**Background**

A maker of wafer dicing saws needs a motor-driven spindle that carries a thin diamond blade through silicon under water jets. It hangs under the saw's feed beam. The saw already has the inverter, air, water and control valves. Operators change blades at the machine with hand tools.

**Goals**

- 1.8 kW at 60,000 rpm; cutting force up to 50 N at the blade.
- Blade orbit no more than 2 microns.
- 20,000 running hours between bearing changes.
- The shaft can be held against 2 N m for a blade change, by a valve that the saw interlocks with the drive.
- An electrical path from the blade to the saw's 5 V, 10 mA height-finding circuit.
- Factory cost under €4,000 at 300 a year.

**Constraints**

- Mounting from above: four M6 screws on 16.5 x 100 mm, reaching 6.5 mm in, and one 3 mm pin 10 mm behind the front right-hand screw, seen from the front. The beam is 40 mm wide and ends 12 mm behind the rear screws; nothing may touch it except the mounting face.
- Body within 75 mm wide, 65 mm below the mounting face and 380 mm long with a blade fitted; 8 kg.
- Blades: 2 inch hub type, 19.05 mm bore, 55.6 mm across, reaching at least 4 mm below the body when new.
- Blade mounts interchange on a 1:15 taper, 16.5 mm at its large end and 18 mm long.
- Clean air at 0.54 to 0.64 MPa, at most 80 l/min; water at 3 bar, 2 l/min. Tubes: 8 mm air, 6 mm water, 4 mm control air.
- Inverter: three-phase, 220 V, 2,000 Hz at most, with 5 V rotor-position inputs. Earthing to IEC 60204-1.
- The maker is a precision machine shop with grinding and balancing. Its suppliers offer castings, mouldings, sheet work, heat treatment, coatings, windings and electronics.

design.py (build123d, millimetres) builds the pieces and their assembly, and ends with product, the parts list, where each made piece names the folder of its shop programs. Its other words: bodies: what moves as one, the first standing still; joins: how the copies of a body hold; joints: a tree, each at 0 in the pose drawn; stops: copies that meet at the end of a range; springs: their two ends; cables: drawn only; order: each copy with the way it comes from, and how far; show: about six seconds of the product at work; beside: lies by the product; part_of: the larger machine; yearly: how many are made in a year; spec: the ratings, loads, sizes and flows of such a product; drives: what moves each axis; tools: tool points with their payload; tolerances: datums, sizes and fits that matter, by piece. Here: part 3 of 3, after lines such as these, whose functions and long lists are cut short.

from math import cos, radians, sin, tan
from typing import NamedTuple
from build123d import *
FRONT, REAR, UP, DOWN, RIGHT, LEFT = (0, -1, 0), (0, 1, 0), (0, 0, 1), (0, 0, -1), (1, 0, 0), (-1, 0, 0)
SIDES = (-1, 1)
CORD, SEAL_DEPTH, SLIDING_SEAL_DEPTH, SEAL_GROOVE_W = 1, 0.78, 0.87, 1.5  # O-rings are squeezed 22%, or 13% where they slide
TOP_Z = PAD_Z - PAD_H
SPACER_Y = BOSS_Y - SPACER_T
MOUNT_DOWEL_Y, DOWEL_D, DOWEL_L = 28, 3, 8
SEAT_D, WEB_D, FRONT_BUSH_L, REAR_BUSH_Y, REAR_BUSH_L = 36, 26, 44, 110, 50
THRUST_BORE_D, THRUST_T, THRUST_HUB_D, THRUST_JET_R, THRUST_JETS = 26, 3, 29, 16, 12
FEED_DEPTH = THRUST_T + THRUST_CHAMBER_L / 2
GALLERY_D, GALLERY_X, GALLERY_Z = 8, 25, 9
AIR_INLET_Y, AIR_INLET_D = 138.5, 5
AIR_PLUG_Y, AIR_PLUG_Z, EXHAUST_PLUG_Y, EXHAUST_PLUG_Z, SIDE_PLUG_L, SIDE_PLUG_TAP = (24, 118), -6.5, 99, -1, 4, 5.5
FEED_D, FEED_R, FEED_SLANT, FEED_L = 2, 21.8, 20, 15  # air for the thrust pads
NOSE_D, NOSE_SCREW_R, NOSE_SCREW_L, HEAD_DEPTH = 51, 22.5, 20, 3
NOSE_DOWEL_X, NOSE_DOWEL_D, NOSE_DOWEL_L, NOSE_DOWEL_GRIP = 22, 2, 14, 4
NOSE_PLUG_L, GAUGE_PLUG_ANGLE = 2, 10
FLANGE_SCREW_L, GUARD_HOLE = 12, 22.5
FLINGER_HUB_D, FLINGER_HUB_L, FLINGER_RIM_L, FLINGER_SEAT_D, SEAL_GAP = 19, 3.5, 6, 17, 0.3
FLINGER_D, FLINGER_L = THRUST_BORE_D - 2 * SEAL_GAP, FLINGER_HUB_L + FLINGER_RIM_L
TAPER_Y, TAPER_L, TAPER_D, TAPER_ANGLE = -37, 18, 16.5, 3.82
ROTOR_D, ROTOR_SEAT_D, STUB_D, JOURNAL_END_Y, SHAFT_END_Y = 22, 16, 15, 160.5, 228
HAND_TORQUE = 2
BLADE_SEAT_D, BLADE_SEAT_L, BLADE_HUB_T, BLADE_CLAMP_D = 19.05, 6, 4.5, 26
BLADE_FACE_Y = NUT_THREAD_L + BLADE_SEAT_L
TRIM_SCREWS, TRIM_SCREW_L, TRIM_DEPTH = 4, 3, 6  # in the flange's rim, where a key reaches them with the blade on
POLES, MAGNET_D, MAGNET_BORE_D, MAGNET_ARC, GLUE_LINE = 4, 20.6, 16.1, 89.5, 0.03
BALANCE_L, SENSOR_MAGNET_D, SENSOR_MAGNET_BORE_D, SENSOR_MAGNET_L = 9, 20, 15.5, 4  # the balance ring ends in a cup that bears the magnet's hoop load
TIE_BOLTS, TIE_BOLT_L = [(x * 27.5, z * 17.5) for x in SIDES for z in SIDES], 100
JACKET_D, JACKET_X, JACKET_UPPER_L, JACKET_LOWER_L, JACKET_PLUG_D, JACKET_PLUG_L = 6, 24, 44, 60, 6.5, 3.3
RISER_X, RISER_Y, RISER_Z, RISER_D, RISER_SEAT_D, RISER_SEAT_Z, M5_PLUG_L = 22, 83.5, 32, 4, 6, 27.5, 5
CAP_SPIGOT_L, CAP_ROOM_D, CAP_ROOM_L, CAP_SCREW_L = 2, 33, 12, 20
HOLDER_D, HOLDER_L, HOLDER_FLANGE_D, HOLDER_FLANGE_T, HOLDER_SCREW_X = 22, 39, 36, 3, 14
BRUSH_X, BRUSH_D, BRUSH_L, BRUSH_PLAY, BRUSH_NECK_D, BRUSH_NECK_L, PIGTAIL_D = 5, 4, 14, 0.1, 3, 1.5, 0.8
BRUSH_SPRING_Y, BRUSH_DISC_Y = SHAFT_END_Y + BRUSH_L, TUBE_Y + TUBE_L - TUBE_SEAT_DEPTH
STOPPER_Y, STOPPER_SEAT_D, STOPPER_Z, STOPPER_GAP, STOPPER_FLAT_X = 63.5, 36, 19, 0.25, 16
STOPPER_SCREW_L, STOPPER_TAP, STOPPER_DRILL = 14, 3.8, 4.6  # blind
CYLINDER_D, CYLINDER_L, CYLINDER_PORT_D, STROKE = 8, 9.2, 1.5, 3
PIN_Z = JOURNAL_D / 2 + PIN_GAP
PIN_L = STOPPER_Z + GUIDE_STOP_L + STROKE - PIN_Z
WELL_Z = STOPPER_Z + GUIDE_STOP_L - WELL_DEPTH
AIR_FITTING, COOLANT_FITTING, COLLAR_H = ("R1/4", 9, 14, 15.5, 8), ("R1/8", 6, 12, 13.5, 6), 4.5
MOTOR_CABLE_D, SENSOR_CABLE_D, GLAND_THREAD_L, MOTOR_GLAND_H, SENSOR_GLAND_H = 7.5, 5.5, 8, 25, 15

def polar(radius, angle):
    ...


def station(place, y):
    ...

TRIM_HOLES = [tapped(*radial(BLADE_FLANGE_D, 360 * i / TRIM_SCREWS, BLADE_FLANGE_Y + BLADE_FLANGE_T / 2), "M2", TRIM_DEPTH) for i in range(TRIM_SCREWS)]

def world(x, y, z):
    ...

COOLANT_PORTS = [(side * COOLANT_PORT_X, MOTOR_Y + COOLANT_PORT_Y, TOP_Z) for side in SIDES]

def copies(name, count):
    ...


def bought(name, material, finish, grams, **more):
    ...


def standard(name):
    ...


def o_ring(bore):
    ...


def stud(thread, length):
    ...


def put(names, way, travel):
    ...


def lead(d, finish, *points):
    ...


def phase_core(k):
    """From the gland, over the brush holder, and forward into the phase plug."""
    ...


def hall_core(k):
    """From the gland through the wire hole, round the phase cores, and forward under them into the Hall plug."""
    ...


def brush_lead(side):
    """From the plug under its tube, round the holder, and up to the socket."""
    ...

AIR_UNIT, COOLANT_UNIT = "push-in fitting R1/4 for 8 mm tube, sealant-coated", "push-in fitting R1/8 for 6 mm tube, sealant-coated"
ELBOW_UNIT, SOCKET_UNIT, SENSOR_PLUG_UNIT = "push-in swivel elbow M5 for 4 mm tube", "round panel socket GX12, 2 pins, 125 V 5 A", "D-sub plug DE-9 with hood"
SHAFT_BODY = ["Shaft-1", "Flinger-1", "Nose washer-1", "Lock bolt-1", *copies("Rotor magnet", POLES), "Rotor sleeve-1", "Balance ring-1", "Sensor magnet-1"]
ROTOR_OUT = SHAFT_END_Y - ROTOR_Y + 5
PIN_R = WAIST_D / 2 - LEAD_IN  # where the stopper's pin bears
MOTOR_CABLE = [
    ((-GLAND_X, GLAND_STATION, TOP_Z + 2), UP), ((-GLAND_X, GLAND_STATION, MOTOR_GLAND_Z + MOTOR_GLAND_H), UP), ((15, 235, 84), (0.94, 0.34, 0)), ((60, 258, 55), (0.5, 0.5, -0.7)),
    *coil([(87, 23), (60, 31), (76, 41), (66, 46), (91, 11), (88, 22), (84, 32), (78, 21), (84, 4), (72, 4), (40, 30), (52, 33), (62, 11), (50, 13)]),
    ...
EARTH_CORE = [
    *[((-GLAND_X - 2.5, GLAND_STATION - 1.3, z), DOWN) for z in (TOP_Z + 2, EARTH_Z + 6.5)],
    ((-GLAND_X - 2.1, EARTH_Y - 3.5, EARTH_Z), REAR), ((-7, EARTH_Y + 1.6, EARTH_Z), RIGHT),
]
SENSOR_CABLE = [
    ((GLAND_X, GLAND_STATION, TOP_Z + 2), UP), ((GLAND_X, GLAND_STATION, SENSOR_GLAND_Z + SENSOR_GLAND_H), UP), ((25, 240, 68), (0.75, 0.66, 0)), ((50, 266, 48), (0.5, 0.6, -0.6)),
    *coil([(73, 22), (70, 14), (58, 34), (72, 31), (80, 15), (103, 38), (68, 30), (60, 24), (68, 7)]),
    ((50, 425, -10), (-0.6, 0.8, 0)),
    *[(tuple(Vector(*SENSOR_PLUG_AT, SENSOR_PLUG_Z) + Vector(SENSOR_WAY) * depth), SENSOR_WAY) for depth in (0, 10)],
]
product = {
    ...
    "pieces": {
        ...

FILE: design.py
        "Rotor magnet": bought("samarium-cobalt arc magnet 20.6 x 16.1 x 40, 89.5 degrees, with 0.15 of grinding stock outside, in sets matched by weight", "steel", "nickel", 10.7),
        "Rotor sleeve": bought("carbon fibre rotor sleeve 22 x 20.6 x 40", "carbon fibre", "black plastic", 3),
        "Sensor magnet": bought("bonded neodymium ring magnet 20 x 15.5 x 4, four poles on its face", "neodymium", "dark grey plastic", 3),
        "Carbon brush": bought("carbon brush 4 x 14, electrographite treated for dry air, 50 m/s, with copper pigtail", "graphite", "blackened steel", 0.4),
        "Contact pin": bought("contact pin 2 x 6 with knurled press-fit tail, gold-plated brass", "brass", "brass", 0.15),
        "Brush lead plug": bought("insulated crimp receptacle for a 2 mm pin", "brass", "blue plastic", 0.3),
        "Hall socket": bought("JST SH header BM05B-SRSS-TB, 5 ways", "PA6", "white plastic", 0.1),
        "Hall plug": bought("JST SH plug SHR-05V-S, 5 ways", "PA6", "white plastic", 0.1),
        "Earth lug": bought("crimp ring terminal M3, 1 mm2", "copper", "tin", 0.3),
        "Earth washer": bought("serrated lock washer DIN 6798 A3.2", "stainless steel", "stainless steel", 0.05),
        "Air fitting": bought(AIR_UNIT, "brass", "nickel", 15, threads=stud(*AIR_FITTING[:2])),
        "Air fitting collar": bought(AIR_UNIT, "acetal", "#e4e4dc plastic", 1),
        "Coolant fitting": bought(COOLANT_UNIT, "brass", "brass", 10, threads=stud(*COOLANT_FITTING[:2])),
        "Coolant fitting collar": bought(COOLANT_UNIT, "acetal", "#e4e4dc plastic", 1),
        "Elbow stud": bought(ELBOW_UNIT, "brass", "nickel", 3, threads=stud("M5", 4)),
        "Elbow body": bought(ELBOW_UNIT, "PBT", "#e4e4dc plastic", 2),
        "Motor gland": bought("cable gland M16x1.5, polyamide, for 4 to 10 mm cable", "PA6", "#9aa7b0 plastic", 7, threads=stud("M16x1.5", GLAND_THREAD_L)),
        "Sensor gland": bought("cable gland M12x1.5, nickel-plated brass, for 3 to 7 mm cable", "brass", "nickel", 14, threads=stud("M12x1.5", GLAND_THREAD_L)),
        "Motor gland seal": bought("sealing washer for an M16 gland, 16 x 20 x 2", "rubber EPDM", "black rubber", 0.3),
        "Sensor gland seal": bought("sealing washer for an M12 gland, 12 x 16 x 2", "rubber EPDM", "black rubber", 0.2),
        "Brush socket": bought(SOCKET_UNIT, "brass", "nickel", 6, threads=stud("M12x1", 8)),
        "Brush socket insert": bought(SOCKET_UNIT, "bakelite", "black plastic", 1),
        "Motor plug": bought("round power plug, 3 poles and earth, 500 V 13 A", "aluminium", "#1b1c20 paint", 55),
        "Sensor plug hood": bought(SENSOR_PLUG_UNIT, "ABS", "#a9a79f plastic", 12),
        "Sensor plug shell": bought(SENSOR_PLUG_UNIT, "steel", "nickel", 4),
        "Jack screw": bought(SENSOR_PLUG_UNIT, "steel", "nickel", 1),
        "Hood screw": bought(SENSOR_PLUG_UNIT, "steel", "nickel", 0.8),
        "Nose screw": standard(f"ISO4762 M3x{NOSE_SCREW_L}"),
        "Flange screw": standard(f"ISO4762 M3x{FLANGE_SCREW_L}"),
        "Tie bolt": standard(f"ISO4762 M4x{TIE_BOLT_L}"),
        "Rear cap screw": standard(f"ISO4762 M3x{CAP_SCREW_L}"),
        "Guide screw": standard(f"ISO4762 M3x{STOPPER_SCREW_L}"),
        "Stopper screw": standard(f"ISO4762 M3x{STOPPER_SCREW_L}"),
        "Holder screw": standard("ISO4762 M3x8"),
        "Earth screw": standard("ISO4762 M3x6"),
        "Board screw": standard("ISO4762 M2x5"),
        "Stopper plug": standard(f"ISO4026 M5x{M5_PLUG_L}"),
        "Side plug": standard(f"ISO4026 M4x{SIDE_PLUG_L}"),
        "Coolant plug": standard(f"ISO4026 M5x{M5_PLUG_L}"),
        "Trim screw": standard(f"ISO4026 M2x{TRIM_SCREW_L}"),
        "Jacket plug": bought(f"press-in sealing plug {JACKET_PLUG_D} x {JACKET_PLUG_L}, sealant-coated", "stainless steel", "stainless steel", 0.8),
        "Nose plug": bought("press-in sealing plug 2 x 2", "stainless steel", "stainless steel", 0.05),
        "Dowel": standard(f"ISO2338 {DOWEL_D}x{DOWEL_L}"),
        "Nose dowel": standard(f"ISO2338 {NOSE_DOWEL_D}x{NOSE_DOWEL_L}"),
        "Bush O-ring": o_ring(SEAT_D - 2 * CORD),
        "Gallery O-ring": o_ring(GALLERY_D),
        "Feed O-ring": o_ring(FEED_D),
        "Piston O-ring": o_ring(CYLINDER_D - 2 * CORD),
    },
    "bodies": {"frame": ["Main housing-1"], "shaft": SHAFT_BODY, "stopper": ["Stopper piston-1", "Piston O-ring-1"]},
    "joins": [
        # Both bushes cure on one mandrel, which sets them in line and leaves their bores unstrained.
        # Their glue is an unfilled flexible epoxy (shear modulus 10 MPa at most, elongation over 100%), which lets a warm bush grow in the cooled housing
        ["Front bush-1", "Main housing-1", "glue"],
        ["Rear bush-1", "Main housing-1", "glue"],
        ["Thrust pad-1", "Front flange-1", "glue"],
        ["Thrust pad-2", "Thrust plate-1", "glue"],
        ["Stator core-1", "Motor housing-1", "glue"],
        *[[magnet, "Shaft-1", "glue"] for magnet in copies("Rotor magnet", POLES)],
        ["Rotor sleeve-1", "Rotor magnet-1", "glue"],  # pressed over all four ground magnets, wet with epoxy
        # The rotor is balanced to G0.4 in two planes, by drilling the balance ring and the flinger's rim, and goes in as balanced
        ["Balance ring-1", "Shaft-1", "press"],
        ["Flinger-1", "Shaft-1", "press"],
        ["Sensor magnet-1", "Balance ring-1", "glue"],  # in a jig, its poles in line with the rotor's
        *[[screw, "Blade mount-1", "glue"] for screw in copies("Trim screw", TRIM_SCREWS)],  # weak thread lock
        ["Phase plug-1", "Phase socket-1", "press"],
        ["Hall socket-1", "Hall board-1", "solder"],
        ["Hall plug-1", "Hall socket-1", "press"],
        *[[tube, "Brush holder-1", "glue"] for tube in copies("Brush tube", 2)],
        *[[f"Contact pin-{i}", f"{name}-{i}", "press"] for name in ("Brush tube", "Brush lead plug") for i in (1, 2)],
        *[[plug, "Motor housing-1", "press"] for plug in copies("Jacket plug", 4)],
        *[[pin, "Main housing-1", "press"] for pin in copies("Dowel", 2)],
        *[[pin, "Front flange-1", "press"] for pin in (*copies("Nose dowel", 2), *copies("Nose plug", 2))],
        ["Nose plug-3", "Thrust plate-1", "press"],
        # The screw plugs and the guide's screws are set in anaerobic thread sealant
        *[[plug, "Main housing-1", "glue"] for plug in copies("Side plug", 3)],
        *[[plug, "Motor housing-1", "glue"] for plug in ("Side plug-4", *copies("Coolant plug", 2))],
        ["Stopper plug-1", "Stopper cap-1", "glue"],
        *[[screw, "Stopper guide-1", "glue"] for screw in copies("Guide screw", 2)],
        # Within the bought units the collars are captive and slide, the elbow swivels on its own O-ring, and the insert is keyed
        *[[f"{name} collar-{i}", f"{name}-{i}", "press"] for name in ("Air fitting", "Coolant fitting") for i in (1, 2)],
        ["Elbow body-1", "Elbow stud-1", "press"],
        ["Brush socket insert-1", "Brush socket-1", "press"],
    ],
    "joints": [
        {"name": "spin", "type": "hinge", "on": "frame", "moves": "shaft", "at": world(0, FRONT_BUSH_L / 2, 0), "axis": list(REAR)},
        {"name": "lock", "type": "slide", "on": "frame", "moves": "stopper", "at": world(0, STOPPER_Y, STOPPER_Z), "axis": list(DOWN), "range": [0, STROKE]},
    ],
    "stops": [
        {"joint": "lock", "at": 0, "between": ["Stopper piston-1", "Stopper cap-1"]},
        {"joint": "lock", "at": STROKE, "between": ["Stopper piston-1", "Stopper guide-1"]},
    ],
    "springs": [{"copy": "Stopper spring-1", "from": ["frame", world(0, STOPPER_Y, WELL_Z)], "to": ["stopper", world(0, STOPPER_Y, PIN_Z + PIN_L)]}],
    "drives": [
        {"joint": "spin", "by": ["Stator core-1", "Rotor magnet-1"], "rated": 0.3, "peak": 0.4, "speed": 60000 * 6, "brake": False},
        # 0.54 to 0.64 MPa on the 8 mm piston give 27 to 32 N, of which spring and seal take 12; single-acting, and the shaft is turned by hand until the pin drops in
        {"joint": "lock", "by": ["Stopper cap-1", "Stopper piston-1"], "rated": 12, "peak": 17, "speed": 30, "brake": False},
    ],
    "tools": [{"on": "Shaft-1", "at": world(0, TAPER_Y - TAPER_L / 2, 0), "payload_kg": 0.1}],
    # The saw holds the inverter, the supplies and the stop circuit, which cuts the drive on loss of air or coolant.
    # Motor rail: inverter with its fuses and overload trip, 3 x 220 V, 6 A, 8 A peak; motor plug (13 A), motor cable, three 1 mm2 cores to the phase plug (8.5 A) on the winding, earth to its own screw.
    # Sensor rail: inverter, 5 V, 30 mA; D-sub plug, sensor cable, five cores to the Hall board's plug; three signals go back the same way.
    # Touch rail: saw, 5 V, 10 mA; brush socket, one plugged lead to each brush tube, then disc, pigtail and brush to the shaft.
    # Stopper: a valve in the saw, 4 mm tube to the elbow; the drive is inhibited while that valve is open.
    "cables": [
        lead(MOTOR_CABLE_D, "#9c9faa plastic", *MOTOR_CABLE),
        lead(SENSOR_CABLE_D, "#a2a3a6 plastic", *SENSOR_CABLE),
        *[lead(1.8, colour, *phase_core(k)) for k, colour in enumerate(("red plastic", "white plastic", "black plastic"), -1)],
        lead(1.5, "green plastic", *EARTH_CORE),
        *[lead(0.8, colour, *hall_core(k)) for k, colour in enumerate(("red plastic", "black plastic", "yellow plastic", "green plastic", "blue plastic"), -2)],
        *[lead(1, colour, *brush_lead(side)) for side, colour in zip(SIDES, ("blue plastic", "brown plastic"))],
        # Each pigtail is soldered into its disc; its slack lies coiled in the spring
        *[lead(PIGTAIL_D, "copper", ((side * BRUSH_X, BRUSH_SPRING_Y + BRUSH_NECK_L, 0), REAR), ((side * BRUSH_X, BRUSH_DISC_Y, 0), REAR)) for side in SIDES],
    ],
    "order": [
        {"put": ["Main housing-1"]},
        put(copies("Side plug", 3), RIGHT, 10),
        put("Dowel-1", FRONT, 10),
        put("Dowel-2", REAR, 10),
        {"group": "front bearing", "steps": [{"put": ["Front bush-1"]}, put(["Bush O-ring-3", "Bush O-ring-2", "Bush O-ring-1"], FRONT, 20), put("Bush O-ring-4", REAR, 10)]},
        put("@front bearing", FRONT, 50),
        {"group": "rear bearing", "steps": [{"put": ["Rear bush-1"]}, put("Bush O-ring-5", FRONT, 10), put("Bush O-ring-6", REAR, 10)]},
        put("@rear bearing", REAR, REAR_BUSH_L + 10),
        put([*copies("Gallery O-ring", 3), "Feed O-ring-1"], FRONT, 15),
        {"group": "flange", "steps": [
            {"put": ["Front flange-1"]}, put("Nose plug-1", UP, 15), put("Nose plug-2", station(polar(1, GAUGE_PLUG_ANGLE), 0), 15),
            put("Thrust pad-1", FRONT, 12), put(copies("Nose dowel", 2), FRONT, 10), put("Feed O-ring-2", FRONT, 5),
        ]},
        put("@flange", FRONT, 20),
        put(copies("Flange screw", 5), FRONT, 20),
        {"group": "rotor", "steps": [
            {"put": ["Shaft-1"]},
            *[put(magnet, REAR, ROTOR_OUT) for magnet in copies("Rotor magnet", POLES)],
            put("Rotor sleeve-1", REAR, ROTOR_OUT), put("Balance ring-1", REAR, 30), put("Sensor magnet-1", REAR, 15), put("Flinger-1", FRONT, 30),
        ]},
        put("@rotor", FRONT, SHAFT_END_Y + 35),
        put("Thrust spacer-1", FRONT, 40),
        {"group": "outer thrust", "steps": [{"put": ["Thrust plate-1"]}, put("Nose plug-3", UP, 10), put("Thrust pad-2", REAR, 12), put("Feed O-ring-3", REAR, 5)]},
        put("@outer thrust", FRONT, 35),
        put("Nose cover-1", FRONT, 30),
        put(copies("Nose screw", 4), FRONT, 30),
        put(copies("Gallery O-ring", 6)[3:], REAR, 10),
        {"group": "motor", "steps": [
            {"put": ["Motor housing-1"]}, put("Side plug-4", RIGHT, 10), put(copies("Coolant plug", 2), UP, 15), put(copies("Jacket plug", 4), REAR, 10),
            put(["Stator core-1", "Stator winding-1", "Phase socket-1"], FRONT, 75), put(["Motor gland seal-1", "Sensor gland seal-1"], UP, 10),
            put("Motor gland-1", UP, 15), put("Sensor gland-1", UP, 15), put("Earth lug-1", REAR, 15), put("Earth washer-1", REAR, 15), put("Earth screw-1", REAR, 20),
        ]},
        put("@motor", REAR, 95),
        put(copies("Tie bolt", 4), REAR, TIE_BOLT_L + 5),
        {"group": "Hall", "steps": [{"put": ["Hall board-1"]}, put("Hall socket-1", REAR, 10)]},
        put("@Hall", REAR, 30),
        put(copies("Board screw", 2), REAR, 35),
        put("Hall plug-1", REAR, 25),
        put("Phase plug-1", REAR, 30),
        # The socket is screwed in while its two leads hang free; they are plugged under the holder before the cap goes on
        {"group": "tail", "steps": [
            {"put": ["Rear cap-1"]}, put(["Brush socket-1", "Brush socket insert-1"], UP, 15),
            {"group": "brush gear", "steps": [{"put": ["Brush holder-1"]}, put(copies("Brush tube", 2), REAR, 40), put(copies("Contact pin", 2), DOWN, 12)]},
            put("@brush gear", REAR, HOLDER_L + 5), put(copies("Holder screw", 2), REAR, 15), put(copies("Brush lead plug", 2), DOWN, 20),
        ]},
        put("@tail", REAR, 30),
        put(copies("Rear cap screw", 5), REAR, 30),
        *[
            step
            for i in (1, 2)
            for step in (
                {"group": f"brush {i}", "steps": [{"put": [f"Carbon brush-{i}"]}, put(f"Brush spring-{i}", REAR, 5), put(f"Brush disc-{i}", REAR, 5)]},
                put(f"@brush {i}", REAR, 45),
            )
        ],
        put(copies("Brush cap", 2), REAR, 15),
        {"group": "stopper", "steps": [
            {"put": ["Stopper cap-1"]}, put("Stopper plug-1", LEFT, 10),
            {"group": "piston", "steps": [{"put": ["Stopper piston-1"]}, put("Piston O-ring-1", UP, 8)]},
            put("@piston", DOWN, 15), put("Stopper spring-1", DOWN, 15), put("Stopper gasket-1", DOWN, 10), put("Stopper guide-1", DOWN, 12),
            put(copies("Guide screw", 2), UP, 20), put(["Elbow stud-1", "Elbow body-1"], RIGHT, 10),
        ]},
        put("@stopper", UP, 25),
        put(copies("Stopper screw", 2), UP, 25),
        *[put([f"{name}-{i}", f"{name} collar-{i}"], UP, 15) for name in ("Coolant fitting", "Air fitting") for i in (1, 2)],
        put("Nose washer-1", FRONT, 10),
        put("Lock bolt-1", FRONT, 25),
        put("Motor plug-1", UP, 40),
        put(["Sensor plug hood-1", "Sensor plug shell-1", *copies("Jack screw", 2), *copies("Hood screw", 2)], UP, 30),
        put("Blade mount-1", UP, 30),
        *[put(screw, (-hole.along[0], -hole.along[2], 0), 8) for screw, hole in zip(copies("Trim screw", TRIM_SCREWS), TRIM_HOLES)],
        put("Blade nut-1", UP, 15),
    ],
    "show": [
        {"move": {"lock": STROKE}, "seconds": 0.7},
        {"move": {"lock": 0}, "seconds": 0.7},
        {"move": {"spin": 360}, "seconds": 1.6},
        {"move": {"spin": 1800}, "seconds": 3, "steady": True},
    ],
    "beside": ["Blade mount-1", "Blade nut-1", *copies("Trim screw", TRIM_SCREWS)],
    "tolerances": {
        # The aluminium rings stay tight on the shaft when warm and at top speed
        "Balance ring": {"features": [{"at": [ROTOR_SEAT_D / 2, BALANCE_L / 2, 0], "size": "H7"}]},
        "Flinger": {"features": [{"at": [FLINGER_SEAT_D / 2, FLINGER_L / 2, 0], "size": "H7"}]},
        # The seat alone centres the hub blade
        "Blade mount": {"features": [{"at": [BLADE_SEAT_D / 2, BLADE_FACE_Y - BLADE_SEAT_L / 2, 0], "size": [-0.005, 0]}]},
    },
    "spec": {
        "grams": 7000,
        "volts": 220,
        "watts": 1800,
        "loads": [
            {"joint": "spin", "newton_metres": 0.3},
            {"on": "Shaft-1", "newtons": 50, "way": list(UP), "at": world(0, TAPER_Y - TAPER_L / 2, 0)},
            {"on": "Stopper piston-1", "newtons": round(1000 * HAND_TORQUE / PIN_R), "way": list(RIGHT), "at": world(0, STOPPER_Y, PIN_Z)},
            {"in": "Main housing-1", "bar": 6.4},
        ],
        "flows": [
            {"of": "water", "bar": 3, "in": world(*COOLANT_PORTS[0][:2], TOP_Z + 5), "out": world(*COOLANT_PORTS[1][:2], TOP_Z + 5), "bore": 2.5},
            {"of": "air", "bar": 6.4, "in": world(0, AIR_INLET_Y, TOP_Z + 5), "out": world(0, SPACER_Y - FEED_DEPTH, THRUST_JET_R), "bore": 1.5},
        ],
    },
}
